Subject: Paint spray gun for our trade range

Hello,

We sell paint and tools to small body shops, joiners and metalworkers. We need a hand-held, compressed-air paint spray gun that carries its own paint in a cup. We expect to sell 20,000 a year.

Our customers spray ordinary enamels and lacquers with non-chlorinated thinner, at 3 to 4 bar. The gun must also stand 6 bar when someone sets the regulator wrong. It needs an external G1/4 air thread to ISO 228, and must come ready for a 6 mm bore hose. Nothing in the paint's way may rust or swell.

With the grip upright it must hold at least 550 mL without spilling. Empty, it should weigh no more than 700 g. It has to fit our carrying case, 240 x 130 x 400 mm inside, without its hose, and hang empty on an 8 mm hook at the end of the day.

People spray for hours, so a full pull should take no more than 35 N at the fingers. A hard squeeze of 80 N at the end of the pull must do no harm. Air has to start before the paint and stop after it, or the gun spits. Without tools, the painter must be able to set the paint from nothing to full, change the spray from a round spot to a flat fan in three turns or less, and lay that fan upright or level. Whatever clogs at the spray end must come out for cleaning with one spanner at most.

You make small metal tools, and dies are fine at this volume. I understand that your drills go no deeper than 14 diameters, and that your pressure-casting machine takes walls up to 7 mm.

Regards,
Product manager, trade tools

The designer's answer:

## What the hand and the hose ask for

Three cases size the gun:

- **Spraying:** 4 bar, the trigger held back, at most 35 N at the fingers.
- **Abuse:** 6 bar in the air ways, and 80 N on the trigger when it can go no further.
- **Carrying:** a full cup. 634 mL at 1.2 g/mL is 7.5 N of paint; with the cup about 9 N.

## Where the paint sits

| Choice | Taken | Alternative, and why it loses |
|---|---|---|
| Cup position | On top; paint falls in | Below: a 97 mm cup plus 20 mm for fingers puts its axis 69 mm ahead of the trigger. The air cap is only 57 mm ahead, so the cup would stick out 60 mm under the spray |
| Cup lean | 30° back from square to the needle | Square: the paint's centre lies 87 mm ahead of the hand in level spraying, instead of 28 mm |
| Air valve | On its own axis, below the needle | Round the needle: needs a second air seal, which slides on the needle and is disturbed at each cleaning |
| Grip | Moulded, over an air tube | Cast with the body: a 97 mm air way is 16 diameters at 6 mm; 7 mm would just pass, but bare metal is cold to hold for hours |
| Body | Gravity die casting | Pressure casting: the paint boss is 17 mm thick before drilling, against 7 mm allowed |

The needle points 15° up when the grip is upright, so the cup then leans 45°. It holds 708 mL under its lid. The lean takes the wedge above the central vent, 2/3 × 47.9³ = 73 mL, and leaves about 634 mL. The cup stands on a 21.3 mm outlet, which keeps it 3.7 mm clear of the hanging loop; an outlet 6 mm shorter would run the cup into it.

## One trigger, two valves

The trigger hangs from a pin. The needle lies 19.5 mm below the pin, the air stem 33 mm and the fingers about 65 mm. Its web rests on the stem, while the needle's collar waits 0.8 mm behind it. The stem therefore moves 1.6 mm before any paint flows. A 13° pull moves the stem 7.5 mm and the needle 3.7 mm. On release the order reverses.

At full pull the needle spring gives 30 N, the valve spring 16 N, and air on the 3.45 mm stem 4 N. At the fingers that is (30 × 19.5 + 20 × 33) / 65 = 19 N, before friction.

The needle's tail stops on the fluid knob, which sets the stroke from 0 to 3.7 mm. An 80 N squeeze puts 80 × 65 / 19.5 = 267 N through collar, needle, knob and guide sleeve. At the needle's shoulder that is 267 / 2.16 mm² = 124 MPa; the collar's brass, half-hard C360, yields at no less than 170 MPa. The trigger's web bends beside its slot: 133 N a side × 3.7 mm, on a strip about 8 mm wide and 1.5 mm thick (3 mm³), is about 164 MPa, under half the yield of S355. With the knob screwed further out, the valve head stops on its plug instead: 80 × 65 / 33 = 158 N on 24 mm² of acetal, 7 MPa.

## Making the spray

The nozzle has a 1.5 mm bore, for thinned enamel. Its 2.8 mm tip stands 0.3 mm proud in a 3.6 mm hole, so air leaves through a 0.4 mm gap and draws the paint.

Two air ways run forward from a cross bore. One always feeds the centre. The other lies behind the fan valve's seat and feeds four 1.3 mm jets in the cap's horns, which flatten the spray. The valve opens in 1.5 mm, two turns of an M6 x 0.75 thread. Slackening the ribbed ring by hand lets the cap turn.

## Air ways that the drills can reach

Air passes up the grip, through the valve, up a riser, round a groove in the guide sleeve and along a top gallery. The gallery's drill must stand out 68 mm to clear the rear barrel, so the gallery is 5 mm wide: 13.6 diameters. The longer slanted way is 41 mm deep at 3 mm, 13.7 diameters. Riser and gallery are closed with M6 screws.

## Pieces, materials and processes

| Piece | Material | Process, and what it asks of the shape |
|---|---|---|
| Body with loop | Aluminium A356, nickel plated | Gravity die cast and machined; parting on the middle plane, 4° draft, straight drillings |
| Air cap | Brass CW617N | Forged, turned, drilled in a jig; horns along the pull |
| Retaining ring, coupling nut | Zinc, nickel plated | Die cast, then threaded; ribs along the pull |
| Nozzle, collar, sleeve, stem gland, nipple | Brass C360 | Turned; sleeve ground, nipple broached |
| Knobs, gland nut, plug, fan housing, inlet, barb, outlet | Brass C360, nickel plated | Turned from round or hexagon bar; thread reliefs |
| Needle | Stainless 303 | Turned and ground; plain shank, one cone |
| Valve stem | Stainless 420 | Turned, hardened, ground; 15° lead-in |
| Pivot pin; springs | Stainless 304; hard-drawn stainless 304 | Turned; coiled |
| Trigger | Steel S355, nickel plated | Blanked, pressed; one 1.5 mm sheet, open channel |
| Air tube | Steel S355, zinc plated | Cut from 12 x 3 tube, threaded at both ends |
| Cup, lid | Aluminium 5052 | Drawn from 0.8 mm sheet; generous bends, holes last |
| Cup washer | Steel DC01, zinc plated | Drawn from 1.2 mm sheet |
| Grip | PA6-GF30 | Injection moulded; draft and a long core |
| Packings; valve head | PTFE; acetal | Turned; no parting line on a sealing cone |

Bought in: three soft expanded-PTFE rings in the paint joints, squeezed from 1.5 to 0.9 mm; a solid PTFE ring at the barb; three FKM O-rings, in air only; three DIN 6799 clips; two M6 x 6 screws. A stainless worm-drive hose clip, 9 mm wide and for 10 to 16 mm, goes loose in the box; it isn't in the model yet.

## Building it

1. Plug the gallery and press in the guide sleeve with sealant.
2. From the rear, fit the stem's packing and gland, the valve, its spring and the plug.
3. Plug the riser. Screw in the air tube, slide on the grip and clamp it with the inlet. Add barb and coupling nut.
4. Fit the needle's packing and gland loosely, then nozzle, cap and ring.
5. Hang the trigger, clip its pin, and screw in the fan valve, built aside.
6. Pass the needle and collar in from the rear, add spring and fluid knob, and set the gland so that the needle still returns.
7. Build the cup on its outlet, screw it on, push in the lid. Leak test and spray water. Pack the hose clip with the gun.

## Check against the brief

| Target | Verdict |
|---|---|
| 20,000 a year | Met: dies, moulds and bar work throughout; not costed |
| 550 mL, grip upright | 634 mL below the vent; whether the lid's bare taper keeps it in, to be tested; if it weeps, the lid needs a sealing ring |
| 700 g empty | Met: 570 g |
| Case 240 x 130 x 400 mm | Met: 205 x 115 x 348 mm |
| 8 mm hook, empty | The loop takes it, at 9.6 mm wide inside; how the gun balances, and whether the cup rubs on the hook, to be tested; if it rubs, the loop must move back |
| G1/4, 6 mm hose | G1/4 inlet and barb met; the hose clip must still be added to the model and packed in the box, as without one the hose can blow off under pressure. Walls of 2 to 4.5 mm make the hose 6.3 + 2 × 2 = 10.3 to 6.3 + 2 × 4.5 = 15.3 mm thick on the barb, within the clip's 10 to 16 mm; its 9 mm band has 18 mm of barb below the nut |
| 3 to 4 bar | Spray pattern and air use to be tested |
| 6 bar | To be tested under pressure, with a hose clipped on; the guide sleeve's thinnest wall, 0.75 mm, sees only 0.6 × 4 / 0.75 = 3 MPa |
| 35 N pull | To be tested: 19 N without friction, an estimated 27 to 30 N with the packings' drag |
| 80 N squeeze | To be tested: the web's 164 MPa and the needle's 124 MPa are safe, but the tilted web bears on two small spots of the brass collar and may dent it, in which case the collar must be of hardened steel |
| Air before and after paint | Met: 1.6 mm of stem travel |
| Paint from nothing to full | Met: 0 to 3.7 mm of needle stroke, by hand |
| Round to flat in three turns | Met: two turns; fan width to be tested |
| Fan upright or level | Met: ring and cap turn by hand |
| No rust or swelling in the paint | Met by choice: aluminium, bare or nickel-plated brass, stainless steel and PTFE only; soak test to follow |
| One spanner for cleaning | Met: needle by hand, nozzle with 8 mm |

Weak spots, of which I accept all but the first:

- An overtightened gland can push the pull past 35 N. This stays open: before release the nut needs a set torque, or a shoulder that stops it.
- The stem's packing can only be reached by taking the valve out.
- There is no paint strainer, so paint must be strained before filling.
- The nozzle's bore and seat are left as drilled.
- With a full cup the weight lies above the loop, so the gun must be hung up empty.

design.py (build123d, millimetres) builds the pieces and their assembly, and ends with product, the parts list, where each made piece names the folder of its shop programs. Its other words: bodies: what moves as one, the first standing still; joins: how the copies of a body hold; joints: a tree, each at 0 in the pose drawn; after: joints that move first; holds_by: the pair that keeps a setting, or hand, or load; loose: taken away before the rest moves; stops: copies that meet at the end of a range; followers: pushed along until they touch; springs: their two ends; order: each copy with the way it comes from, and how far; show: about six seconds of the product at work; stands: false if it is held, hung or bolted down; comes_out: pulls right out; yearly: how many are made in a year; spec: the ratings, loads, sizes and flows of such a product.

FILE: design.py
"""Gravity-feed paint spray gun: 600 mL cup, 1.5 mm nozzle, 3 to 4 bar."""
from collections import namedtuple
from math import copysign, cos, radians, tan

from build123d import *


# Threads as (diameter, pitch): ISO metric, and G1/4 to ISO 228
M6_COARSE, M6, M7, M8, M10, M12, M14, M34, G14 = (6, 1), (6, 0.75), (7, 0.75), (8, 1), (10, 1), (12, 1), (14, 1), (34, 1), (13.157, 1.337)
RELIEF = 1.2
GASKET = 0.9  # the gap that a flat sealing ring is squeezed to
PORT_D, PORT_L = 11, 2  # the room for an O-ring 8.5 x 1.5 under the shoulder of an M10 plug

# Body: x runs back from the air cap's face along the needle, z up
TILT, CUP_LEAN, DRAFT = 15, 30, tan(radians(4))
HEAD_X, HEAD_BACK, HEAD_D, CHAMBER_END, NOZZLE_FLOOR, PACKING_X = 11.5, 18.5, M34[0], 13, 26.1, 36.5
PAINT_X, PAINT_D, PAINT_TOP, PAINT_FLOOR = 28, 17, 31, 19.5
BARREL_END, FRONT_X, STEP_X, REAR_X, BARREL_D, REAR_D = 46, 75, 101, 120.5, 13.6, 14.4
GALLERY_Z, GALLERY_END, GALLERY_D = 13.5, 95.5, 11
VALVE_Z, VALVE_D, NOSE_X = -13.5, 14.6, 78.5
VALVE_BARREL = [(0, NOSE_X), (9, NOSE_X + 0.5, 0.8), (VALVE_D, 87, 6), (VALVE_D, REAR_X - 0.4), (VALVE_D - 0.8, REAR_X)]
FAN_X, FAN_Z, FAN_FLOOR, FAN_FACE, FAN_BOSS = 52.5, 14, 3.4, 14, 15.4
PIVOT_X, PIVOT_Z, PIVOT_D, EAR_HOLE, PIVOT_BOSS = 66, 19.5, 4, 4.1, 9.6
LOOP_X, LOOP_Z, LOOP_R, LOOP_BAR, LOOP_RISE = 91.5, 28, 7.3, 5, 25
RISER_X, KEY_X, RISER_FOOT, RISER_TOP, TUBE_FOOT, BOSS_D = -11, 7.6, 134, 177.5, 121, 13.6  # from the grip's axis and the floor

# Spray head
PAINT_BORE, TIP_D, TIP_X, CAP_BORE, CAP_FACE = 1.5, 2.8, -0.3, 3.6, 14.4  # the tip stands proud, so that the air draws the paint
CAP_D, CAP_TURN, HORN_L, FEED_R, JET_ANGLE, JETS = 30, 78, 7.7, 12.3, 60, (-1.2, -3.9)
FLANGE_D, FLANGE_X, CAP_BACK, DOME_D, DOME_X = 32.4, 6.5, 9, 15, 4.2
TAPER, TAPER_X, TAPER_END, NOZZLE_AF, NOZZLE_WAY, NOZZLE_END = 30, 7, 9.6, 8, 6, NOZZLE_FLOOR - GASKET
RING_X, RING_L, RING_D, RING_BORE, RING_RIBS, RIB_R = 5, 12.3, 37, CAP_D + 0.4, 15, 19.5
RING_LIP = FLANGE_X - RING_X

# Trigger, about its pivot: rows of the web (x, z, lean, half width, corner radius) and the flanges' edge
SHEET, WEB, WEB_LEAN, WEB_TOP, SLOT_END, TRIGGER_HALF = 1.5, 7.2, 5, -12.3, -24.2, 7.5
PULL, FREE_SWING = 13, 2.9  # it swings clear of the stem before its web meets the fan boss, so the valve always shuts
TRIGGER_ROWS = [(-WEB, -36.5, 0, TRIGGER_HALF, 2.5), (-6, -43.5, 13, 6.8, 3.2), (-4.1, -52, 10, 5.9, 4.2), (-3, -60.5, 4, 5.4, 4.5),
                (-3, -69.5, -6, 5.3, 4.5), (-4.5, -76, -24, 5.2, 4.3), (-7.6, -80.5, -46, 5.1, 3.8), (-13.4, -84, -68, 4.9, 3)]
TRIGGER_EDGE = [(1.8, -34.5), (3.2, -43.5), (4.7, -52), (4.9, -61), (3.9, -70), (1.5, -77), (-3.8, -82.3), (-10.6, -84.6)]
PIVOT_HALF, PIN_CLIP, PIN_HALF, PIN_D = TRIGGER_HALF - SHEET - 0.25, TRIGGER_HALF + 0.15, TRIGGER_HALF + 2, PIVOT_D - 0.1
CLIP, CLIP_D, CLIP_GROOVE = 0.6, 3.2, 0.65  # DIN 6799


def web_x(z, pull=0, ball=0):
    """Where the back of the trigger's web pushes a point, or the tip of a ball, at height z."""
    lean = radians(WEB_LEAN - pull)
    return PIVOT_X + (SHEET + ball - WEB) / cos(lean) + (z - PIVOT_Z) * tan(lean) - ball


# Needle and air valve
NEEDLE_D, KNOB_X, PLUG_L, PLUG_AF, PLUG_FLAT, GLAND_AF = 3.5, 112, 16.4, 9, 13.4, 8
SHANK_D = NEEDLE_D - 0.05  # needle and valve stem run in the same packing
NEEDLE_CONE, NEEDLE_SEAT, NEEDLE_TAIL, COLLAR_X, COLLAR_FIT, COLLAR_TIGHT, COLLAR_END = 10, 2.2, 3.9, 59.6, 7, 0.03, 88
SLEEVE_X, SLEEVE_NOSE, SLEEVE_D, SLEEVE_TIGHT, SLEEVE_LANDS = 77, 9.5, 10, 0.02, [(0.8, 7.5), (14.5, 24.5)]
PACKING_D, PACKING_L, PACKING_NIP, STEM_PACKING_X = 6.25, 1.5, 0.05, 81.3
GLAND_X, STEM_GLAND_X = (x + PACKING_L - 2 * PACKING_NIP for x in (PACKING_X, STEM_PACKING_X))
STEM_GLAND_L, STEM_SLOT, STEM_TIP, STEM_BALL, STEM_LEAD = 6.5, 1.5, 2.4, 1.5, 15
THROAT_X, THROAT_D, SEAT_X, SEAT_SINK, STEM_END, VALVE_BACK = 88.3, 7.2, 99, 0.3, 1, 2.7
STROKE = round(web_x(-2.1, PULL) - COLLAR_X, 2)
STEM_X = round(web_x(VALVE_Z, 0, STEM_BALL), 2)
LIFT = round(web_x(VALVE_Z, PULL, STEM_BALL) - STEM_X, 2)
SLEEVE_L, VALVE_SPRING_L = REAR_X - SLEEVE_X, 30
NEEDLE_SPRING = dict(wire=0.9, outer=6.1, active_coils=17, free_length=33, fitted_length=KNOB_X - COLLAR_END)
VALVE_SPRING = dict(wire=0.7, outer=5.5, active_coils=24, free_length=43, fitted_length=VALVE_SPRING_L)

# Fan valve, from its seat
FAN_TRAVEL, FAN_CLIP, FAN_SEAL, FAN_SHANK = 1.5, 1, 12.6, 16.6
HOUSING_L, HOUSING_AF, HOUSING_FLAT = 5.4, 12, 2
HOUSING_TIP = FAN_FLOOR + FAN_CLIP + CLIP + FAN_TRAVEL - FAN_FACE

# Cup, along its axis
CUP_R, CUP_H, CUP_WALL, CUP_FLAT, CUP_CONE, CUP_RIM, LID_R = 48.7, 127, 0.8, 10, 27, 53, 56.5
OUTLET_L, CUP_AF, WASHER_R, WASHER_T = 21.3, 17, 18.5, 1.2
OUTLET_TOP = OUTLET_L + WASHER_T - GASKET  # a land that centres the washer and carries the cup's gasket
CUP_HOLE, WASHER_HOLE, PAINT_WAY, NIPPLE_D, NIPPLE_KEY = 12.2, 15.6, 8, 28, 6
MOUTH_L, MOUTH_TAPER, LID_TIGHT, LID_GAP, LID_SUNK, VENT_D = 12, tan(radians(3)), 0.01, 2, 14.5, 1.5

# Grip and hose fittings, from the floor
GRIP_Z, GRIP_FLOOR, GRIP_TOP, GRIP_HALF = 47.7, 52.7, 154, 9
GRIP_FRONT, GRIP_BACK, GRIP_TIP = -18.8, 13.2, 1.9
GRIP_ROOT = 3.5  # a wider blend would thicken the wall
GRIP_SIDE = [(GRIP_BACK, GRIP_TOP), (GRIP_FRONT, GRIP_TOP),
             (-18.7, 105.3, GRIP_ROOT), (-34.7, 105.2, GRIP_TIP), (-34.7, 101.2, GRIP_TIP), (-18.7, 101, GRIP_ROOT),  # finger rest
             (-18.4, 62, 7), (-32.5, 55.2, GRIP_TIP), (-6, 47.5, 70), (15.5, 51.5, 2.5),  # heel and butt
             (13.6, 128.2, GRIP_ROOT), (30.3, 123.6, GRIP_TIP), (31.3, 127.5, GRIP_TIP), (13.4, 132.3, GRIP_ROOT)]  # spur
GRIP_PLAN = [(-38, 3.2), (-19.5, 6, 6), (-14, GRIP_HALF, 8), (8.5, GRIP_HALF, 8), (15, 5.6, 6), (34, 3)]
PANEL_X, PANEL_Z, PANEL_W, PANEL_H, PANEL_SUNK, DIAMOND = -2.4, 99.5, 17, 63, 0.4, 2.8
INLET_Z, INLET_AF, NUT_Z, NUT_L, NUT_LIP, NUT_WAIST, NUT_RIBS, NUT_RIB_R = 24.5, 14, 18, 16, 2, 7, 12, 8.45
BARB_D, BARB_ROOT, BARB_BORE, BARBS = 6.3, 5.6, 4, [4.5 + 4.8 * k for k in range(3)]
TUBE_L, TUBE_D, TUBE_WALL, TUBE_SOCKET, INLET_BORE = 67, 12, 3, 14, 5
INLET_L = TUBE_FOOT - TUBE_L + TUBE_SOCKET - 0.5 - INLET_Z  # it bottoms half a turn after it clamps the grip, and so can't crush it


def station(x, z=0):
    """A place in the body whose z axis points back along the needle."""
    return Pos(x, 0, z) * Rot(0, 90, 0)


GUN = Pos(-96, 0, 186) * Rot(0, TILT, 0)
UPRIGHT = GUN.inverse()
NEEDLE, VALVE, GALLERY = station(0), station(0, VALVE_Z), station(0, GALLERY_Z)
PAINT = Pos(PAINT_X, 0, 0) * Rot(0, CUP_LEAN, 0)
FAN = Pos(FAN_X, 0, FAN_Z) * Rot(90, 0, 0)
PIVOT = Pos(PIVOT_X, 0, PIVOT_Z) * Rot(90, 0, 0)
RISER = UPRIGHT * Pos(RISER_X, 0, 0)
CAP = GUN * NEEDLE * Rot(0, 0, CAP_TURN)
OUTLET = GUN * PAINT * Pos(0, 0, PAINT_TOP)
CUP = OUTLET * Pos(0, 0, OUTLET_L + WASHER_T)
LID = CUP * Pos(0, 0, CUP_H + CUP_WALL + LID_GAP)
SPINDLE = GUN * FAN * Pos(0, 0, FAN_FLOOR)

# Threads and holes run from their tip or mouth at start, along the z axis of a place
Thread = namedtuple("Thread", "d pitch start end at", defaults=[Location()])
Bore = namedtuple("Bore", "d start end at point sink tap depth", defaults=[Location(), False, 0, None, 0])


def drilling(mouth_y, end_y, short):
    """An air way from the head's face that ends short of the fan valve's axis."""
    mouth = Vector(HEAD_X, mouth_y, 5.8)
    run = Vector(FAN_X, end_y, FAN_Z) - mouth
    return Bore(3, -0.4, run.length - short, Plane(mouth, z_dir=run).location, True)


def tapping(hole):
    return Thread(*hole.tap, hole.start, hole.start + copysign(hole.depth, hole.end - hole.start), hole.at)


MALE = {
    "Body": Thread(*M34, HEAD_X, HEAD_BACK, NEEDLE), "Nozzle": Thread(*M10, CHAMBER_END + 10, HEAD_X + RELIEF),
    "Gland nut": Thread(*M7, 2.1, 8.1), "Stem gland": Thread(*M7, 1, STEM_GLAND_L), "Fluid knob": Thread(*M8, 0, 15),
    "Valve plug": Thread(*M10, -10.5, -PORT_L), "Fan housing": Thread(*M10, HOUSING_TIP, -PORT_L), "Fan knob": Thread(*M6, 2.1, 9.3),
    "Air tube": Thread(*M10, 13, RELIEF), "Air inlet": Thread(*G14, 0, 9), "Air inlet, top": Thread(*M10, INLET_L - 3, GRIP_FLOOR - 2 - INLET_Z),
    "Cup outlet": Thread(*M14, -8.4, -RELIEF), "Cup nipple": Thread(*M12, -14, -RELIEF)}
FEMALE = {
    "Retaining ring": Thread(*M34, RING_L, RING_LIP + 3), "Guide sleeve": Thread(*M8, SLEEVE_L + 1, SLEEVE_L - 14),
    "Fan housing": Thread(*M6, HOUSING_TIP, -0.8), "Coupling nut": Thread(*G14, NUT_L, NUT_LIP + 2.2),
    "Air tube": Thread(*M10, -TUBE_L, TUBE_SOCKET - 1.5 - TUBE_L), "Cup outlet": Thread(*M12, OUTLET_TOP, 7)}
BODY_BORES = {
    "air chamber": Bore(19, HEAD_X, CHAMBER_END, NEEDLE),
    "nozzle seat": Bore(9, CHAMBER_END, NOZZLE_FLOOR, NEEDLE, tap=M10, depth=11.5),
    "paint chamber": Bore(NOZZLE_WAY, NOZZLE_END, 32, NEEDLE, True),
    "needle hole": Bore(NEEDLE_D + 0.2, NOZZLE_END, PACKING_X + 0.5, NEEDLE, True),
    "packing seat": Bore(PACKING_D, BARREL_END, PACKING_X, NEEDLE, True, tap=M7, depth=BARREL_END - GLAND_X),
    "cup seat": Bore(13, PAINT_TOP, PAINT_FLOOR, PAINT, tap=M14, depth=9.9),
    "paint way": Bore(5, PAINT_FLOOR, 0.5, PAINT, True),
    "sleeve bore": Bore(SLEEVE_D, REAR_X, SLEEVE_X + SLEEVE_LANDS[0][1], NEEDLE, True),
    "nose bore": Bore(SLEEVE_NOSE, SLEEVE_X + SLEEVE_LANDS[1][0], FRONT_X - 1.5, NEEDLE, True),
    "valve port": Bore(PORT_D, REAR_X, REAR_X - PORT_L, VALVE, sink=0.2),
    "valve chamber": Bore(9, REAR_X, SEAT_X, VALVE, tap=M10, depth=12),
    "valve throat": Bore(THROAT_D, SEAT_X, THROAT_X, VALVE, True, sink=SEAT_SINK),
    "stem packing seat": Bore(PACKING_D, THROAT_X, STEM_PACKING_X, VALVE, True, tap=M7, depth=THROAT_X - STEM_GLAND_X),
    "stem hole": Bore(NEEDLE_D + 0.1, STEM_PACKING_X, NOSE_X, VALVE, True),
    "tube seat": Bore(9, TUBE_FOOT, TUBE_FOOT + 16.6, UPRIGHT, True, tap=M10, depth=15),
    "supply": Bore(6, TUBE_FOOT, TUBE_FOOT + 23.5, UPRIGHT, True),
    "riser": Bore(5, RISER_FOOT, RISER_TOP, RISER, True, tap=M6_COARSE, depth=7.5),
    "gallery": Bore(5, GALLERY_END, FAN_X + 0.3, GALLERY, True, tap=M6_COARSE, depth=7.5),
    "fan port": Bore(PORT_D, FAN_FACE, FAN_FACE - PORT_L, FAN, sink=0.2),
    "fan chamber": Bore(9, FAN_FACE, FAN_FLOOR, FAN, tap=M10, depth=9),
    "cross bore": Bore(4, FAN_FLOOR, -7.6, FAN, True, sink=0.4),
    "centre air": drilling(5.2, 6.3, 0.8),
    "horn air": drilling(-11.4, -4.6, 3.3),
    "pivot": Bore(PIVOT_D, 6, -7.5, PIVOT, True)}
FACE_JETS = [Bore(0.8, 0, 2.5, at, True) for at in PolarLocations(3.6, 2)]
HORN_FEEDS = [Bore(2.2, CAP_BACK, -5, at, True) for at in PolarLocations(FEED_R, 2)]
HORN_JETS = [Bore(1.3, -4, -0.2, feed.at * Pos(0, 0, z) * Rot(0, JET_ANGLE, 0), True) for feed in HORN_FEEDS for z in JETS]
NOZZLE_HOLES = [Bore(1.6, TAPER_X, HEAD_X + 0.3, at, True) for at in PolarLocations(7.3, 6, 30)]


def outline(plane, *corners):
    """A sketch through corners (x, y) or (x, y, radius)."""
    with BuildSketch(plane) as sketch:
        with BuildLine():
            Polyline([c[:2] for c in corners], close=True)
        make_face()
        for x, y, radius in (c for c in corners if len(c) == 3):
            fillet(sketch.vertices().sort_by_distance((x, y, 0))[0], radius)
    return sketch.sketch


def turn(*corners, at=Location(), mode=Mode.ADD):
    """Revolves corners (diameter, z) or (diameter, z, radius), closed along the z axis of a place."""
    ends = [(0, c[1]) for c in (corners[-1], corners[0]) if c[0]]
    revolve(at * outline(Plane.XZ, *[(c[0] / 2, *c[1:]) for c in corners], *ends), at.z_axis, mode=mode)


def bore(d, start, end, at=Location(), point=False, sink=0, tap=None, depth=0):
    """A hole with a flat floor or the point of a 118 degree drill; its mouth may be countersunk, or tapped to a depth."""
    way = copysign(1, end - start)
    mouth = [(d + 2 * sink, start), (d, start + way * sink)] if sink else [(d, start)]
    if tap:
        mouth = [(tap[0], start), (tap[0], start + way * depth), (d, start + way * depth)]
    turn(*mouth, (d, end), (0, end + way * 0.3 * d * point), at=at, mode=Mode.SUBTRACT)


def root(thread):
    return round(thread[0] - 1.4 * thread[1], 1)


def stub(name, relief=RELIEF):
    """The corners of a piece's male thread, from the chamfer on its tip to the relief under its shoulder."""
    d, pitch, start, end, _ = thread = MALE[name]
    way = copysign(1, end - start)
    crest = [(root(thread), start), (d, start + way * (d - root(thread)) / 2), (d, end)]
    return crest + [(root(thread), end), (root(thread), end + way * relief)] if relief else crest


def tapped(name, beyond):
    """A piece's female thread, and its core hole, which runs on beyond it."""
    d, pitch, start, end, _ = FEMALE[name]
    return Bore(round(d - pitch, 2), start, end + copysign(beyond, end - start), point=True, tap=(d, pitch), depth=abs(end - start))


def groove(d, start, end):
    revolve(outline(Plane.XZ, (d / 2, start), (20, start), (20, end), (d / 2, end)), mode=Mode.SUBTRACT)


def hexagon(af):
    """Trims a turned piece to its hexagon bar."""
    with BuildSketch() as bar:
        RegularPolygon(af / 2, 6, major_radius=False)
    extrude(bar.sketch, 50, both=True, mode=Mode.INTERSECT)


def flats(af, start, end):
    with Locations((0, af / 2 + 2, (start + end) / 2), (0, -af / 2 - 2, (start + end) / 2)):
        Box(20, 4, end - start, mode=Mode.SUBTRACT)


def blend(radius):
    """Rounds the corners that the last feature made."""
    fillet(edges(Select.NEW), radius)


def drafted(plane, start, end, half, radius):
    """A rounded oblong whose ends have draft from the parting at y = 0."""
    a, b = start + half * DRAFT, end - half * DRAFT
    return outline(plane, (start, 0), (a, -half, radius), (b, -half, radius), (end, 0), (b, half, radius), (a, half, radius))


def across(x):
    """The plane across x, with z and y as its axes."""
    return Plane((x, 0, 0), (0, 0, 1), (-1, 0, 0))


def dish(thickness, side, *corners):
    """Round sheet metal on one side of a line through corners (radius, z, bend radius)."""
    with BuildPart() as shell:
        with BuildSketch(Plane.XZ):
            with BuildLine():
                FilletPolyline([c[:2] for c in corners], radius=[c[2] for c in corners[1:-1]])
                offset(amount=thickness, side=side)
            make_face()
        revolve()
    return shell.part


def taper_d(x):
    """The cone on which the cap seals against the nozzle."""
    return DOME_D + 2 * (x - DOME_X) * tan(radians(TAPER))


def boss_d(d, y):
    """A boss of diameter d on the parting, y from it."""
    return d - 2 * y * DRAFT


def barrel_web(z, d, start, end):
    """The waisted web from the needle's barrel to a barrel of diameter d at height z."""
    with BuildPart() as waist:
        with BuildSketch(across(end)) as section:
            Circle(BARREL_D / 2 - 0.03)
            with Locations((z, 0)):
                Circle(d / 2 - 0.03)
            with Locations((z / 2, 0)):
                Rectangle(abs(z), 8.4)
            fillet(section.vertices().filter_by(lambda corner: abs(corner.Y) > 3), 1.2)
        extrude(amount=end - start)
        extrude(drafted(Plane.XY.offset(0.55 * z), start, end, 5, 4.5), abs(z) / 4, both=True, mode=Mode.INTERSECT)
    return waist.part


def body_outside():
    with BuildPart() as front:  # head, paint inlet and air gallery
        turn(*stub("Body", 0), (15.5, HEAD_BACK + 2.8, 2), (13.8, BARREL_END - 0.7, 1.5), (0, BARREL_END), at=NEEDLE)
        turn((13, 2), (PAINT_D + 0.2, 11, 10), (PAINT_D, PAINT_TOP), at=PAINT)
        blend(1.5)
        extrude(drafted(Plane.XY, PAINT_X + 1, BARREL_END - 3.2, 4, 3), GALLERY_Z - 1)
        blend(1.2)
        turn((GALLERY_D, 38), (GALLERY_D, GALLERY_END - 0.5, 1.2), (0, GALLERY_END), at=GALLERY)
        blend(1)
    with BuildPart() as body:  # fan boss, hanging loop, pivot boss and the two rear barrels
        turn((boss_d(FAN_BOSS, 10.5), -10.5, 1), (FAN_BOSS, 0, 20), (boss_d(FAN_BOSS, FAN_FACE), FAN_FACE), at=FAN * Rot(0, 0, 90))
        loft([drafted(across(17), 3.1, 10.7, 13.5, 1), drafted(across(FAN_X - 2), 9.8, 17.4, 9.3, 1)])  # carries both air drillings
        blend(1.5)
        add(front.part)
        with BuildLine(Plane(Pos(LOOP_X, 0, LOOP_Z) * Rot(90, 0, LOOP_RISE))) as loop:
            Line((-48, LOOP_R), (0, LOOP_R))
            ThreePointArc((0, LOOP_R), (LOOP_R, 0), (0, -LOOP_R))
            Line((0, -LOOP_R), (-16, -LOOP_R))
        with BuildSketch(Plane(loop.line @ 0, z_dir=loop.line % 0)):
            Circle(LOOP_BAR / 2)
        sweep()
        blend(1.5)
        turn(*[(boss_d(PIVOT_BOSS, abs(y)), y) for y in (-PIVOT_HALF, 0, PIVOT_HALF)], at=PIVOT)
        turn((0, FRONT_X), (BARREL_D, FRONT_X + 0.8, 0.8), (BARREL_D, STEP_X - 0.3), (REAR_D, STEP_X + 0.3),
             (REAR_D, REAR_X - 0.6, 1.2), (REAR_D - 2, REAR_X), at=NEEDLE)
        turn(*VALVE_BARREL, at=VALVE)
        add([barrel_web(GALLERY_Z, GALLERY_D, FRONT_X + 1.5, GALLERY_END - 1.4), barrel_web(VALVE_Z, VALVE_D, NOSE_X + 1.1, REAR_X - 1.2)])
        turn((BOSS_D, TUBE_FOOT), (BOSS_D + 0.5, 145), at=UPRIGHT)  # the air tube's boss fills the grip's width
        turn((0, RISER_FOOT), (10, RISER_FOOT + 0.5), (10, 148), at=RISER)
        turn((0, TUBE_FOOT + 2), (8, TUBE_FOOT + 2.5), (8, 142), at=UPRIGHT * Pos(KEY_X, 0, 0))  # the grip's back bears on this key
    return body.part

def make_body():
    with BuildPart() as body:
        add(body_outside())
        for hole in BODY_BORES.values():
            bore(*hole)
    return body.part

def cap_outside():
    with BuildPart() as cap:
        revolve(outline(Plane.XZ, (7, 0), (8.1, 0, 1), (11.2, -HORN_L, 0.8), (14.2, -HORN_L, 1), (CAP_D / 2, RING_X), (7, RING_X)))
        extrude(outline(Plane.YZ, (-2.3, -HORN_L), (2.3, -HORN_L), (3.3, RING_X), (-3.3, RING_X)), CAP_D, both=True, mode=Mode.INTERSECT)
        turn((CAP_FACE, 0), (15.2, 2.8, 1), (CAP_D, RING_X), (CAP_D, FLANGE_X), (FLANGE_D, FLANGE_X), (FLANGE_D, CAP_BACK))
    return cap.part


def make_air_cap():
    with BuildPart() as cap:
        add(cap_outside())
        bore(DOME_D, CAP_BACK, DOME_X, point=True)
        turn((DOME_D, DOME_X), (taper_d(CAP_BACK), CAP_BACK), mode=Mode.SUBTRACT)
        bore(CAP_BORE, 0, CAP_BACK)
        for hole in FACE_JETS + HORN_FEEDS + HORN_JETS:
            bore(*hole)
    return cap.part


def make_retaining_ring():
    with BuildPart() as ring:
        turn((RING_D, 0, 1.5), (RING_D + 0.4, RING_L))
        with BuildPart(mode=Mode.PRIVATE) as rib:
            extrude(outline(Plane.XY.offset(RING_L), (18, -2.6), (RIB_R, -1.6), (RIB_R, 1.6), (18, 2.6)), 10.6, dir=(0, 0, -1), taper=1)
            chamfer(rib.edges().group_by(Axis.Z)[0].sort_by(Axis.X)[-1], 0.5)
        with PolarLocations(0, RING_RIBS):
            add(rib.part)
        bore(RING_BORE, 0, RING_LIP)
        bore(HEAD_D, RING_LIP, RING_L)
        bore(HEAD_D + 0.2, RING_LIP, FEMALE["Retaining ring"].end)  # thread relief
    return ring.part


def make_nozzle():
    with BuildPart() as nozzle:
        turn((root(M10), NOZZLE_END), *stub("Nozzle"), (taper_d(TAPER_END), HEAD_X), (taper_d(TAPER_END), TAPER_END),
             (taper_d(TAPER_X), TAPER_X), (10, TAPER_X), (10, 4.4), (TIP_D, 1.5), (TIP_D, TIP_X))
        turn((7, NOZZLE_END), (7, NOZZLE_FLOOR - 0.2))  # this lip carries the gasket and backs it against the air
        flats(NOZZLE_AF, 0, TAPER_X)
        bore(NOZZLE_WAY, NOZZLE_FLOOR, 6.5, point=True)
        bore(3, NOZZLE_END, NEEDLE_SEAT + 0.3 * (3 - PAINT_BORE), point=True)
        bore(PAINT_BORE, TIP_X, 5)
        for hole in NOZZLE_HOLES:
            bore(*hole)
    return nozzle.part


def make_needle():
    slope, seat, step, end = 2 * tan(radians(NEEDLE_CONE)), NEEDLE_D + COLLAR_TIGHT, COLLAR_X + COLLAR_FIT, KNOB_X - STROKE
    with BuildPart() as needle:  # the collar slips over the shank and is pressed up to the tail's shoulder
        turn((PAINT_BORE - NEEDLE_SEAT * slope, 0), (SHANK_D, NEEDLE_SEAT + (SHANK_D - PAINT_BORE) / slope), (SHANK_D, COLLAR_X),
             (seat, COLLAR_X + 0.5), (seat, step), (NEEDLE_TAIL, step), (NEEDLE_TAIL, end - 0.3), (NEEDLE_TAIL - 0.6, end))
    return needle.part


def make_needle_collar():
    length = COLLAR_END - COLLAR_X
    with BuildPart() as collar:
        turn((6.1, 0), (6.4, 0.3), (6.4, length))
        bore(NEEDLE_D, 0, length)
        bore(NEEDLE_TAIL + 0.2, length, COLLAR_FIT)  # its floor meets the needle's shoulder
    return collar.part


def make_needle_packing():
    d, nose = PACKING_D - 0.45, SHANK_D + 0.45  # with room to bulge
    with BuildPart() as packing:  # the gland wedges it into the seat's drill point, which closes it on the shank
        turn((nose, 0.3 * (nose - PACKING_D)), (d, 0.3 * (d - PACKING_D)), (d, PACKING_L))
        Hole(SHANK_D / 2)
    return packing.part


def make_gland_nut():
    with BuildPart() as nut:
        turn((root(M7), 0), *stub("Gland nut"), (9.4, MALE["Gland nut"].end + RELIEF), (9.4, 11.6), (7.8, 12.3))
        hexagon(GLAND_AF)
        Hole(NEEDLE_D / 2 + 0.1)
    return nut.part


def make_guide_sleeve(stock=0):
    nose, tight, slack = SLEEVE_NOSE + SLEEVE_TIGHT + stock, SLEEVE_D + SLEEVE_TIGHT + stock, SLEEVE_D - 0.1
    front, rear = SLEEVE_LANDS
    with BuildPart() as sleeve:  # stepped, so that each land meets only its own seat
        turn((SLEEVE_NOSE - 0.5, 0), (nose, front[0]), (nose, rear[0]), (tight, rear[0] + front[0]), (tight, rear[1]), (slack, rear[1]),
             (slack, SLEEVE_L), (11.5, SLEEVE_L), (11.5, SLEEVE_L + 0.7), (10.9, SLEEVE_L + 1))
        groove(8, front[1], rear[0])  # the air passes round here
        bore(6.5, 0, SLEEVE_L)
        bore(*tapped("Guide sleeve", 2))
    return sleeve.part


def make_fluid_knob():
    with BuildPart() as knob:
        turn(*stub("Fluid knob", 0), (M8[0], 20.5), (13.7, 20.5), (14.5, 20.9), (14.5, 23.6), (13.7, 24))
    return knob.part


def coil(wire, outer, fitted_length, **_):
    with BuildPart() as spring:
        turn((outer, 0), (outer, fitted_length))
        bore(outer - 2 * wire, 0, fitted_length)
    return spring.part


def make_needle_spring():
    return coil(**NEEDLE_SPRING)


def make_valve_spring():
    return coil(**VALVE_SPRING)


def make_valve_stem():
    tip, cone = STEM_X - SEAT_X, (SHANK_D - STEM_TIP) / 2 / tan(radians(STEM_LEAD))
    with BuildPart() as stem:  # the cone behind its round nose leads it into the packing
        turn((STEM_TIP, tip, STEM_BALL), (SHANK_D, tip + cone), (SHANK_D, STEM_END, 0.3))
    return stem.part


def make_valve_head():
    cone, nose = [(d, (d - THROAT_D) / 2 - SEAT_SINK) for d in (6, 8)], -3.5
    with BuildPart() as head:  # the stem bottoms in it, and its cone shuts on the countersunk throat
        turn((cone[0][0], nose), *cone, (cone[1][0], VALVE_BACK), (3.9, VALVE_BACK), (3.9, VALVE_BACK + 2), (3.3, VALVE_BACK + 2.5))
        bore(SHANK_D - 0.1, nose, STEM_END)
    return head.part


def make_stem_gland():
    with BuildPart() as gland:  # guides the stem, and is turned through the valve's throat
        turn((root(M7), 0), *stub("Stem gland", 0))
        bore(NEEDLE_D, 0, STEM_GLAND_L)
        with Locations((0, 0, STEM_GLAND_L)):
            Box(10, STEM_SLOT, 2 * STEM_SLOT, mode=Mode.SUBTRACT)
    return gland.part


def make_valve_plug():
    head = SEAT_X + VALVE_BACK - REAR_X
    with BuildPart() as plug:  # its nose stops the valve
        turn((root(M10), head + LIFT), *stub("Valve plug", PORT_L), (12.8, 0), (12.8, 1.5), (11, 1.5), (11, PLUG_L - 0.6), (9.8, PLUG_L))
        flats(PLUG_AF, PLUG_FLAT, PLUG_L)
        bore(VALVE_SPRING["outer"] + 0.3, head, head + VALVE_SPRING_L)
    return plug.part


def make_fan_housing():
    thread = FEMALE["Fan housing"]
    with BuildPart() as housing:
        turn(*stub("Fan housing", PORT_L), (12.8, 0), (13.2, 0.2), (13.2, HOUSING_L - 0.4), (12.4, HOUSING_L))
        flats(HOUSING_AF, HOUSING_FLAT, HOUSING_L)
        bore(thread.d, thread.start, thread.end)
        turn((6.6, thread.end), (6.6, HOUSING_L - 0.6), (7.2, HOUSING_L), mode=Mode.SUBTRACT)  # O-ring bore
    return housing.part


def make_fan_knob():
    with BuildPart() as knob:  # spindle
        turn((3, -0.9), (root(M6), 0.1), *stub("Fan knob"), (6.5, MALE["Fan knob"].end + RELIEF), (6.5, FAN_SHANK),
             (16.7, FAN_SHANK), (17.5, FAN_SHANK + 0.4), (17.5, FAN_SHANK + 2.7), (16.9, FAN_SHANK + 3))
        groove(CLIP_D, FAN_CLIP, FAN_CLIP + CLIP_GROOVE)
        groove(4.2, FAN_SEAL - 1, FAN_SEAL + 1)
    return knob.part


def trigger_form(inset=0):
    """The solid whose face is the trigger's outside, or lies inset from it."""
    sections = [outline(Plane(Pos(x, 0, z) * Rot(0, -lean, 0)), (inset, inset - half, radius - inset), (16 + inset, inset - TRIGGER_HALF),
                        (16 + inset, TRIGGER_HALF - inset), (inset, half - inset, radius - inset)) for x, z, lean, half, radius in TRIGGER_ROWS]
    with BuildPart() as form:
        loft(sections)
        extrude(sections[0], 44, dir=(0, 0, 1))
    return form.part


def make_trigger():
    with BuildPart() as trigger:
        add(trigger_form())
        add(trigger_form(SHEET), mode=Mode.SUBTRACT)
        with BuildSketch(Plane.XZ) as side:
            with BuildLine():
                Spline(TRIGGER_EDGE)
                Polyline(TRIGGER_EDGE[-1], (-16, -75), (-9, WEB_TOP), (-4.5, WEB_TOP), (-4.5, 5), (5.5, 5), (4.5, -9.5), TRIGGER_EDGE[0])
            make_face()
            fillet(side.vertices().group_by(Axis.Y)[-1], 4.5)
        extrude(amount=10, both=True, mode=Mode.INTERSECT)
        with BuildSketch(Plane.YZ):
            with Locations((0, WEB_TOP)):
                Rectangle(2 * (TRIGGER_HALF - SHEET), 30, align=(Align.CENTER, Align.MIN))
                SlotOverall(2 * (WEB_TOP - SLOT_END), NEEDLE_D + 1, rotation=90)
                RegularPolygon(5, 4)  # the slot's mouth flares, so that the forward stop bears beside the flanges
        extrude(amount=-10, mode=Mode.SUBTRACT)
        bore(EAR_HOLE, -10, 10, Rot(90, 0, 0))
    return trigger.part


def make_pivot_pin():
    with BuildPart() as pin:
        turn((PIN_D, 0), (PIN_D, PIN_HALF - 0.3), (PIN_D - 0.6, PIN_HALF))
        groove(CLIP_D, PIN_CLIP, PIN_CLIP + CLIP_GROOVE)
        mirror(about=Plane.XY)
    return pin.part


def grip_outside():
    with BuildPart() as grip:
        extrude(outline(Plane.XZ, *GRIP_SIDE), GRIP_HALF + 1, dir=(0, -1, 0), taper=1.5)
        extrude(outline(Plane.XY, *[(x, -y, *r) for x, y, *r in GRIP_PLAN], (40, 0), (-40, 0)), GRIP_TOP, dir=(0, 0, 1), mode=Mode.INTERSECT)
        sides = [face for face in grip.faces() if face.normal_at().Y < -0.5]
        edges = [edge for face in sides for edge in face.edges()]
        fillet([edge for edge in edges if edges.count(edge) == 1 and edge.center().Z < GRIP_TOP - 1], 1.5)
        mirror(about=Plane.XZ)
        turn((13.8, GRIP_Z), (14, GRIP_FLOOR))
    return grip.part


def grip_room():
    with BuildPart() as room:  # the hollow, and the saddle in which the valve barrel lies
        loft([drafted(Plane.XY.offset(GRIP_FLOOR), -16, 11, 6.2, 3.5), drafted(Plane.XY.offset(GRIP_TOP), -17, 11.9, 7.25, 4.5)])
        turn(*VALVE_BARREL, at=GUN * VALVE)
        with Locations(GUN * Pos(100, 0, VALVE_Z - 0.3)):
            Box(50, 30, 20, align=(Align.CENTER, Align.CENTER, Align.MIN))
    return room.part


def grip_butt_cores():
    with BuildPart() as cores:  # the hollow under the heel and the hole for the air inlet
        loft([drafted(Plane.XY.offset(GRIP_Z), -27.5, -17.6, 4.2, 1.5), drafted(Plane((0, 0, 66), (5, 0, 2), (-2, 0, 5)), -28.5, -19.6, 3.8, 1.5)])
        turn((M10[0] + 0.5, GRIP_Z), (M10[0] + 0.3, GRIP_FLOOR))
    return cores.part


def chequering():
    """The two sunk panels, less the diamonds and the plain middle that stand in them."""
    spots = [(i * DIAMOND / 2, k * DIAMOND / 2) for i in range(-5, 6) for k in range(-21, 22) if (i + k) % 2 and (abs(i) > 2 or abs(k) > 14)]
    with BuildPart() as panel:
        with BuildSketch():
            RectangleRounded(PANEL_W, PANEL_H, 3)
            SlotOverall(39, 5, rotation=90, mode=Mode.SUBTRACT)
        extrude(amount=1)
        with BuildSketch(), Locations(spots):
            RegularPolygon(DIAMOND / 2 - 0.15, 4)
        extrude(amount=PANEL_SUNK, taper=45, clean=False, mode=Mode.SUBTRACT)
    return [Pos(PANEL_X, side * (PANEL_SUNK - GRIP_HALF), PANEL_Z) * Rot(90 * side, 0, 0) * panel.part for side in (1, -1)]


def make_grip():
    with BuildPart() as grip:
        add(grip_outside())
        add([grip_room(), grip_butt_cores()], mode=Mode.SUBTRACT)
        add(chequering(), clean=False, mode=Mode.SUBTRACT)
    return grip.part


def make_air_tube():
    with BuildPart() as tube:  # its shoulder seats on the body's boss and takes the bending off the thread
        turn(*stub("Air tube"), (TUBE_D, 0), (TUBE_D, -TUBE_L))
        Hole(TUBE_D / 2 - TUBE_WALL)
        bore(*tapped("Air tube", 1.5)._replace(point=False))
    return tube.part


def make_air_inlet():
    seat, neck = GRIP_Z - INLET_Z, root(G14)
    with BuildPart() as inlet:  # its G1/4 thread lies in the coupling nut
        turn(*stub("Air inlet", 2), (10.2, 11), (10.2, 12), (neck, 12), (neck, 13.5), (9.6, 13.5), (9.6, 17),
             (INLET_AF, 17), (16.4, 17.7), (16.4, seat - 0.7), (INLET_AF, seat))
        turn((root(M10), INLET_L), *stub("Air inlet, top", 0), (M10[0], seat))  # screwed into the air tube
        hexagon(INLET_AF)
        bore(INLET_BORE, 0, INLET_L)
    return inlet.part


def make_coupling_nut():
    with BuildPart() as nut:
        turn((17, 0, 1), (17.4, NUT_WAIST), (17.1, NUT_L, 0.5))
        with BuildPart(mode=Mode.PRIVATE) as rib:
            turn((0.8, 2.6), (2.1, 3.6), (2.3, NUT_WAIST), (2.1, 10.8), (0.8, 11.6))
        with PolarLocations(NUT_RIB_R, NUT_RIBS):
            add(rib.part)
        bore(BARB_D + 0.3, 0, NUT_LIP)
        bore(11.8, NUT_L, NUT_LIP, tap=G14, depth=NUT_L - FEMALE["Coupling nut"].end)
    return nut.part


def make_hose_barb():
    flange = NUT_Z + NUT_LIP
    teeth = [corner for z in BARBS for corner in ((BARB_D, z - 0.4), (BARB_D, z), (BARB_ROOT, z), (BARB_ROOT, z + 1))]
    with BuildPart() as barb:  # for 6 mm hose and its clip
        turn((5.4, 0), *teeth, (BARB_D, NUT_Z - 0.5), (BARB_D, flange), (11.3, flange), (11.3, INLET_Z - GASKET))
        bore(BARB_BORE, 0, INLET_Z)
    return barb.part


def cone_z(radius):
    return (radius - CUP_FLAT) * tan(radians(CUP_CONE))


def mouth_r(z):
    """The cup's outside near its mouth, whose taper holds the lid."""
    return CUP_R + (z - CUP_H + MOUTH_L) * MOUTH_TAPER


def make_cup(hole=CUP_HOLE):
    rim = (mouth_r(CUP_H), CUP_H, 2), (CUP_RIM, CUP_H, 1.7), (CUP_RIM, CUP_H - 2.5)  # turned down, not rolled under
    return dish(CUP_WALL, Side.LEFT, (hole / 2, 0), (CUP_FLAT, 0, 3), (CUP_R, cone_z(CUP_R), 47), (CUP_R, CUP_H - MOUTH_L, 10), *rim)


def make_lid(hole=VENT_D):
    top = mouth_r(CUP_H + CUP_WALL + LID_GAP) - CUP_WALL + LID_TIGHT  # its rim stays clear of the cup's, so that the taper always seats
    plug = (top - LID_SUNK * MOUTH_TAPER, -LID_SUNK, 2.5), (top, 0, 2)  # sunk and vented
    rim = (LID_R, 0, 3), (LID_R, -4)  # turned down, not rolled under
    return dish(CUP_WALL, Side.LEFT, (hole / 2, -LID_SUNK), *plug, *rim)


def make_cup_washer(hole=WASHER_HOLE):
    return dish(WASHER_T, Side.RIGHT, (hole / 2, 0), (CUP_FLAT, 0, 3), (WASHER_R, cone_z(WASHER_R)))


def make_cup_outlet():
    end, d, land = PAINT_FLOOR + GASKET - PAINT_TOP, CUP_AF - 0.1, WASHER_HOLE - 0.2
    with BuildPart() as outlet:  # its shoulder is tightened on the body's boss
        turn((root(M14), end), *stub("Cup outlet"), (d - 0.4, 0), (d, 0.2), (d, 9.9), (19.8, 10.7), (19.8, OUTLET_L - 0.8), (d, OUTLET_L),
             (land, OUTLET_L), (land, OUTLET_TOP))
        hexagon(CUP_AF)
        bore(PAINT_WAY, end, OUTLET_L)
        bore(*tapped("Cup outlet", 2))
    return outlet.part


def make_cup_nipple():
    cone = [(2 * radius, cone_z(radius + 0.2)) for radius in (CUP_FLAT + 0.4, NIPPLE_D / 2)]
    with BuildPart() as nipple:  # its flange backs the cup's floor against the washer, and its paint way takes a hexagon key
        turn(*stub("Cup nipple"), (2 * CUP_FLAT - 1.6, 0), *cone, (NIPPLE_D, 2.6), (NIPPLE_D - 0.8, 3))
        with BuildSketch():
            RegularPolygon(NIPPLE_KEY / 2 + 0.05, 6, major_radius=False)
        extrude(amount=20, both=True, mode=Mode.SUBTRACT)
    return nipple.part


def o_ring(inside, cord):
    with BuildPart() as ring:
        Torus((inside + cord) / 2, cord / 2)
    return ring.part


def flat_ring(inside, outside, thick=1):
    """A gasket on the middle of the gap that it is squeezed into."""
    with BuildPart() as ring, Locations((0, 0, GASKET / 2)):
        Cylinder(outside / 2, thick)
        Hole(inside / 2)
    return ring.part

def make_clip():
    with BuildPart() as clip:
        with BuildSketch():
            Circle(3.5)
            Circle(CLIP_D / 2, mode=Mode.SUBTRACT)
            Polygon((0, -1.3), (4, -1.5), (4, 1.5), (0, 1.3), mode=Mode.SUBTRACT)
        extrude(amount=CLIP)
    return clip.part


def make_blanking_screw():
    with BuildPart() as screw:
        turn((4.8, -6), (6, -5.4), (6, 0))
        with BuildSketch():
            RegularPolygon(1.5, 6, major_radius=False)
        extrude(amount=-2, mode=Mode.SUBTRACT)
    return screw.part

if __name__ == "__main__":
    clip, screw, packing, plug_ring = make_clip(), make_blanking_screw(), make_needle_packing(), o_ring(8.5, 1.5)
    assembly = Compound(children=[
        GUN * make_body(),  # Body-1
        CAP * make_air_cap(),  # Air cap-1
        GUN * station(RING_X) * make_retaining_ring(),  # Retaining ring-1
        GUN * NEEDLE * make_nozzle(),  # Nozzle-1
        GUN * station(NOZZLE_END) * flat_ring(7, 9, 1.5),  # Nozzle gasket-1
        GUN * NEEDLE * make_needle(),  # Needle-1
        GUN * station(COLLAR_X) * make_needle_collar(),  # Needle collar-1
        GUN * station(PACKING_X - PACKING_NIP) * packing,  # Needle packing-1
        GUN * station(GLAND_X) * make_gland_nut(),  # Gland nut-1
        GUN * station(SLEEVE_X) * make_guide_sleeve(),  # Guide sleeve-1
        GUN * station(COLLAR_END) * make_needle_spring(),  # Needle spring-1
        GUN * station(KNOB_X) * make_fluid_knob(),  # Fluid knob-1
        GUN * station(STEM_PACKING_X - PACKING_NIP, VALVE_Z) * packing,  # Needle packing-2
        GUN * station(STEM_GLAND_X, VALVE_Z) * make_stem_gland(),  # Stem gland-1
        GUN * station(SEAT_X, VALVE_Z) * make_valve_stem(),  # Valve stem-1
        GUN * station(SEAT_X, VALVE_Z) * make_valve_head(),  # Valve head-1
        GUN * station(SEAT_X + VALVE_BACK, VALVE_Z) * make_valve_spring(),  # Valve spring-1
        GUN * station(REAR_X - PORT_L / 2, VALVE_Z) * plug_ring,  # Plug O-ring-1
        GUN * station(REAR_X, VALVE_Z) * Rot(0, 0, 15) * make_valve_plug(),  # Valve plug-1
        GUN * FAN * Pos(0, 0, FAN_FACE - PORT_L / 2) * plug_ring,  # Plug O-ring-2
        GUN * FAN * Pos(0, 0, FAN_FACE) * make_fan_housing(),  # Fan housing-1
        SPINDLE * make_fan_knob(),  # Fan knob-1
        SPINDLE * Pos(0, 0, FAN_SEAL) * o_ring(4, 1.5),  # Fan O-ring-1
        SPINDLE * Pos(0, 0, FAN_CLIP) * clip,  # Clip-1
        GUN * Pos(PIVOT_X, 0, PIVOT_Z) * Rot(0, WEB_LEAN, 0) * make_trigger(),  # Trigger-1
        GUN * PIVOT * make_pivot_pin(),  # Pivot pin-1
        *[GUN * PIVOT * Rot(0, 0, -90) * Rot(side, 0, 0) * Pos(0, 0, PIN_CLIP) * clip for side in (0, 180)],  # Clip
        GUN * station(GALLERY_END - 0.3, GALLERY_Z) * screw,  # Blanking screw-1
        Pos(RISER_X, 0, RISER_FOOT + 0.3) * Rot(180, 0, 0) * screw,  # Blanking screw-2
        Location() * make_grip(),  # Grip-1
        Pos(0, 0, TUBE_FOOT) * make_air_tube(),  # Air tube-1
        Pos(0, 0, INLET_Z) * Rot(0, 0, 30) * make_air_inlet(),  # Air inlet-1
        Pos(0, 0, INLET_Z - GASKET) * flat_ring(6.2, 10),  # Barb gasket-1
        Pos(0, 0, NUT_Z) * Rot(0, 0, 15) * make_coupling_nut(),  # Coupling nut-1
        Location() * make_hose_barb(),  # Hose barb-1
        GUN * PAINT * Pos(0, 0, PAINT_FLOOR) * flat_ring(8.2, 12, 1.5),  # Outlet gasket-1
        OUTLET * Rot(0, 0, 30) * make_cup_outlet(),  # Cup outlet-1
        CUP * make_cup_washer(),  # Cup washer-1
        CUP * Pos(0, 0, -GASKET) * flat_ring(12.2, 15, 1.5),  # Cup gasket-1
        CUP * make_cup(),  # Cup-1
        CUP * Pos(0, 0, CUP_WALL) * make_cup_nipple(),  # Cup nipple-1
        LID * make_lid(),  # Lid-1
    ])


def spot(place, z=0):
    return [round(v, 4) for v in (place * Pos(0, 0, z)).position]


def put(way, travel, *copies):
    return [{"put": [copy], "from": list(way), "travel": travel} for copy in copies]


def group(name, first, *steps):
    return {"group": name, "steps": [{"put": [first]}, *steps]}


def made(material, finish, *names):
    return {name: {"folder": name.lower().replace(" ", "_"), "material": material, "finish": finish} for name in names}


def threads(name):
    found = [(True, MALE.get(name)), (True, MALE.get(name + ", top")), (False, FEMALE.get(name))]
    found += [(False, tapping(h)) for h in BODY_BORES.values() if h.tap and name == "Body"]
    return [{"male": male, "d": t.d, "pitch": t.pitch, "from": spot(t.at, t.start), "to": spot(t.at, t.end)} for male, t in found if t]


BACK, CUPWARD, UP, NEAR = (GUN * NEEDLE).z_axis.direction, CUP.z_axis.direction, Vector(0, 0, 1), Vector(0, -1, 0)
FAN_OPEN, KNOB_IN = 360 * FAN_TRAVEL / M6[1], 360 * STROKE
PIECES = {
    **made("aluminium A356", "nickel", "Body"),
    **made("brass CW617N", "brass", "Air cap"),
    **made("zinc", "nickel", "Retaining ring", "Coupling nut"),
    **made("brass C360", "brass", "Nozzle", "Needle collar", "Guide sleeve", "Stem gland", "Cup nipple"),
    **made("brass C360", "nickel", "Gland nut", "Fluid knob", "Valve plug", "Fan housing", "Fan knob", "Air inlet", "Hose barb", "Cup outlet"),
    **made("stainless steel 303", "stainless steel", "Needle"),
    **made("stainless steel 304", "stainless steel", "Pivot pin", "Needle spring", "Valve spring"),
    **made("stainless steel 420", "stainless steel", "Valve stem"),
    **made("PTFE", "white plastic", "Needle packing"),
    **made("acetal (POM)", "white plastic", "Valve head"),
    **made("structural steel S355", "zinc steel", "Air tube"),
    **made("structural steel S355", "nickel", "Trigger"),
    **made("steel DC01", "zinc steel", "Cup washer"),
    **made("PA6-GF30", "black plastic", "Grip"),
    **made("aluminium 5052-H32", "aluminium", "Cup", "Lid"),
    "Barb gasket": {"bought": "sealing ring DIN 7603 6 x 10 x 1", "material": "PTFE", "finish": "white plastic"},
    "Outlet gasket": {"bought": "soft sealing ring 8 x 12 x 1.5", "material": "expanded PTFE foam", "finish": "white plastic"},
    "Nozzle gasket": {"bought": "soft sealing ring 7 x 9 x 1.5", "material": "expanded PTFE foam", "finish": "white plastic"},
    "Cup gasket": {"bought": "soft sealing ring 12 x 15 x 1.5", "material": "expanded PTFE foam", "finish": "white plastic"},
    "Plug O-ring": {"bought": "ORING 8.5x1.5", "material": "rubber FKM"},
    "Fan O-ring": {"bought": "ORING 4x1.5", "material": "rubber FKM"},
    "Clip": {"bought": "DIN6799 3.2", "material": "stainless spring steel 301", "finish": "stainless steel"},
    "Blanking screw": {"bought": "ISO4026 M6x6", "material": "stainless steel 304", "finish": "stainless steel"},
}

product = {
    "name": "Gravity-feed paint spray gun",
    "yearly": 20000,
    "stands": False,
    "pieces": {name: piece | ({"threads": threads(name)} if threads(name) else {}) for name, piece in PIECES.items()},
    "bodies": {"gun": ["Body-1"], "trigger": ["Trigger-1"], "needle": ["Needle-1", "Needle collar-1"], "valve": ["Valve stem-1", "Valve head-1"],
               "fluid knob": ["Fluid knob-1"], "fan knob": ["Fan knob-1", "Fan O-ring-1", "Clip-1"],
               "ring": ["Retaining ring-1"], "cap": ["Air cap-1"], "lid": ["Lid-1"]},
    "joins": [["Needle collar-1", "Needle-1", "press"], ["Valve head-1", "Valve stem-1", "press"],
              ["Guide sleeve-1", "Body-1", "press"],  # wet with anaerobic sealant, which seals both lands
              ["Air inlet-1", "Air tube-1", "glue"],  # screwed in with locking sealant
              *[[copy, "Body-1", "glue"] for copy in ("Air tube-1", "Blanking screw-1", "Blanking screw-2")]],  # screwed in with locking sealant
    "joints": [
        {"name": "trigger", "type": "hinge", "on": "gun", "moves": "trigger", "at": spot(GUN * PIVOT), "axis": NEAR, "range": [-FREE_SWING, PULL]},
        {"name": "air", "type": "slide", "on": "gun", "moves": "valve", "at": spot(GUN * VALVE, STEM_GLAND_X), "axis": BACK, "range": [0, LIFT]},
        {"name": "paint", "type": "slide", "on": "gun", "moves": "needle", "at": spot(GUN * NEEDLE, SLEEVE_X), "axis": BACK, "range": [0, STROKE]},
        {"name": "flow", "type": "screw", "on": "gun", "moves": "fluid knob", "at": spot(GUN * NEEDLE, REAR_X), "axis": -BACK, "pitch": 1,
         "range": [-3600, KNOB_IN], "comes_out": True, "holds_by": ["Needle spring-1", "Fluid knob-1"]},
        {"name": "fan", "type": "screw", "on": "gun", "moves": "fan knob", "at": spot(SPINDLE, 7), "axis": NEAR, "pitch": M6[1],
         "range": [0, FAN_OPEN], "holds_by": ["Fan O-ring-1", "Fan housing-1"]},
        {"name": "ring", "type": "screw", "on": "gun", "moves": "ring", "at": spot(GUN * NEEDLE, HEAD_X), "axis": -BACK, "pitch": 1,
         "range": [0, 2340], "comes_out": True},
        {"name": "cap", "type": "hinge", "on": "gun", "moves": "cap", "at": spot(GUN * NEEDLE, TAPER_X), "axis": BACK,
         "after": {"ring": 45}, "holds_by": ["Retaining ring-1", "Air cap-1"]},
        {"name": "lid", "type": "slide", "on": "gun", "moves": "lid", "at": spot(CUP, CUP_H), "axis": CUPWARD, "range": [0, 40],
         "loose": True, "holds_by": ["Lid-1", "Cup-1"]},
    ],
    "stops": [{"joint": "trigger", "at": -FREE_SWING, "between": ["Trigger-1", "Body-1"]},
              {"joint": "air", "at": 0, "between": ["Valve head-1", "Body-1"]},
              {"joint": "air", "at": LIFT, "between": ["Valve head-1", "Valve plug-1"]},
              {"joint": "paint", "at": 0, "between": ["Needle-1", "Nozzle-1"]},
              {"joint": "paint", "at": STROKE, "between": ["Needle-1", "Fluid knob-1"]},
              {"joint": "flow", "at": KNOB_IN, "between": ["Fluid knob-1", "Needle-1"]},
              {"joint": "fan", "at": 0, "between": ["Fan knob-1", "Body-1"]},
              {"joint": "fan", "at": FAN_OPEN, "between": ["Clip-1", "Fan housing-1"]}],
    "followers": [{"joint": "air", "between": ["Valve stem-1", "Trigger-1"], "toward": -1},
                  {"joint": "paint", "between": ["Needle collar-1", "Trigger-1"], "toward": -1}],
    "springs": [{"copy": "Needle spring-1", "from": ["needle", spot(GUN * NEEDLE, COLLAR_END)], "to": ["fluid knob", spot(GUN * NEEDLE, KNOB_X)]},
                {"copy": "Valve spring-1", "from": ["valve", spot(GUN * VALVE, SEAT_X + VALVE_BACK)],
                 "to": ["gun", spot(GUN * VALVE, SEAT_X + VALVE_BACK + VALVE_SPRING_L)]}],
    "order": [
        {"put": ["Body-1"]},
        group("valve", "Valve stem-1", *put(BACK, 10, "Valve head-1")),
        group("plug", "Valve plug-1", *put(-BACK, 15, "Plug O-ring-1")),
        *put(BACK, 70, "Blanking screw-1", "Guide sleeve-1", "Needle packing-2", "Stem gland-1", "@valve", "Valve spring-1", "@plug"),
        *put(-UP, 110, "Blanking screw-2", "Air tube-1", "Grip-1", "Air inlet-1", "Barb gasket-1", "Hose barb-1", "Coupling nut-1"),
        *[{"put": [copy], "path": [BACK * 15, NEAR * 30]} for copy in ("Needle packing-1", "Gland nut-1")],  # tightened once the needle is in
        group("nozzle", "Nozzle-1", *put(BACK, 5, "Nozzle gasket-1")),
        *put(-BACK, 30, "@nozzle", "Air cap-1", "Retaining ring-1"),
        {"put": ["Trigger-1"], "from": -(GUN * Rot(0, WEB_LEAN, 0)).z_axis.direction, "travel": 60},
        *put(NEAR, 30, "Pivot pin-1"),
        {"put": ["Clip-2", "Clip-3"], "from": GUN.z_axis.direction, "travel": 15},
        group("fan valve", "Fan knob-1", *put(-NEAR, 25, "Fan O-ring-1", "Fan housing-1", "Plug O-ring-2"), *put(-BACK, 15, "Clip-1")),
        *put(NEAR, 30, "@fan valve"),
        group("needle", "Needle-1", *put(-BACK, 90, "Needle collar-1")),
        *put(BACK, 130, "@needle", "Needle spring-1", "Fluid knob-1"),
        group("cup", "Cup outlet-1", *put(CUPWARD, 150, "Cup washer-1", "Cup gasket-1", "Cup-1", "Cup nipple-1")),
        *put(CUPWARD, 40, "Outlet gasket-1", "@cup", "Lid-1"),
    ],
    "spec": {
        "size": [205, 115, 348], "grams": 570, "mates": [["Air inlet-1", "G1/4"]],
        "work": [{"drive": "trigger", "by": "hand", "out": "paint", "travel": STROKE}],
        "loads": [{"in": "Body-1", "bar": 6.9}, {"in": "Air tube-1", "bar": 6.9}, {"joint": "trigger", "newtons": 100}],
        "flows": [{"of": "air", "bar": 4, "in": [0, 0, 1], "out": spot(GUN * station(0, 6), DOME_X), "open": {"trigger": PULL}, "shut": {"trigger": 0}},
                  {"of": "air", "bar": 4, "in": [0, 0, 1], "out": spot(CAP * Pos(FEED_R, 0, 0), JETS[0]),
                   "open": {"trigger": PULL, "fan": FAN_OPEN}, "shut": {"trigger": PULL, "fan": 0}},
                  {"of": "paint", "bar": 0.02, "in": spot(CUP, 2), "out": spot(GUN * NEEDLE, 0.8), "open": {"trigger": PULL}, "shut": {"trigger": 0}}],
    },
    "show": [{"move": {"fan": FAN_OPEN}, "seconds": 1}, {"move": {"trigger": PULL}, "seconds": 1}, {"move": {"trigger": 0}, "seconds": 0.6},
             {"move": {"ring": 45}, "seconds": 0.4}, {"move": {"cap": 90}, "seconds": 0.8}, {"move": {"ring": 0}, "seconds": 0.4},
             {"move": {"flow": 540}, "seconds": 0.7}, {"move": {"trigger": 8}, "seconds": 0.7}, {"move": {"trigger": 0}, "seconds": 0.5}],
}
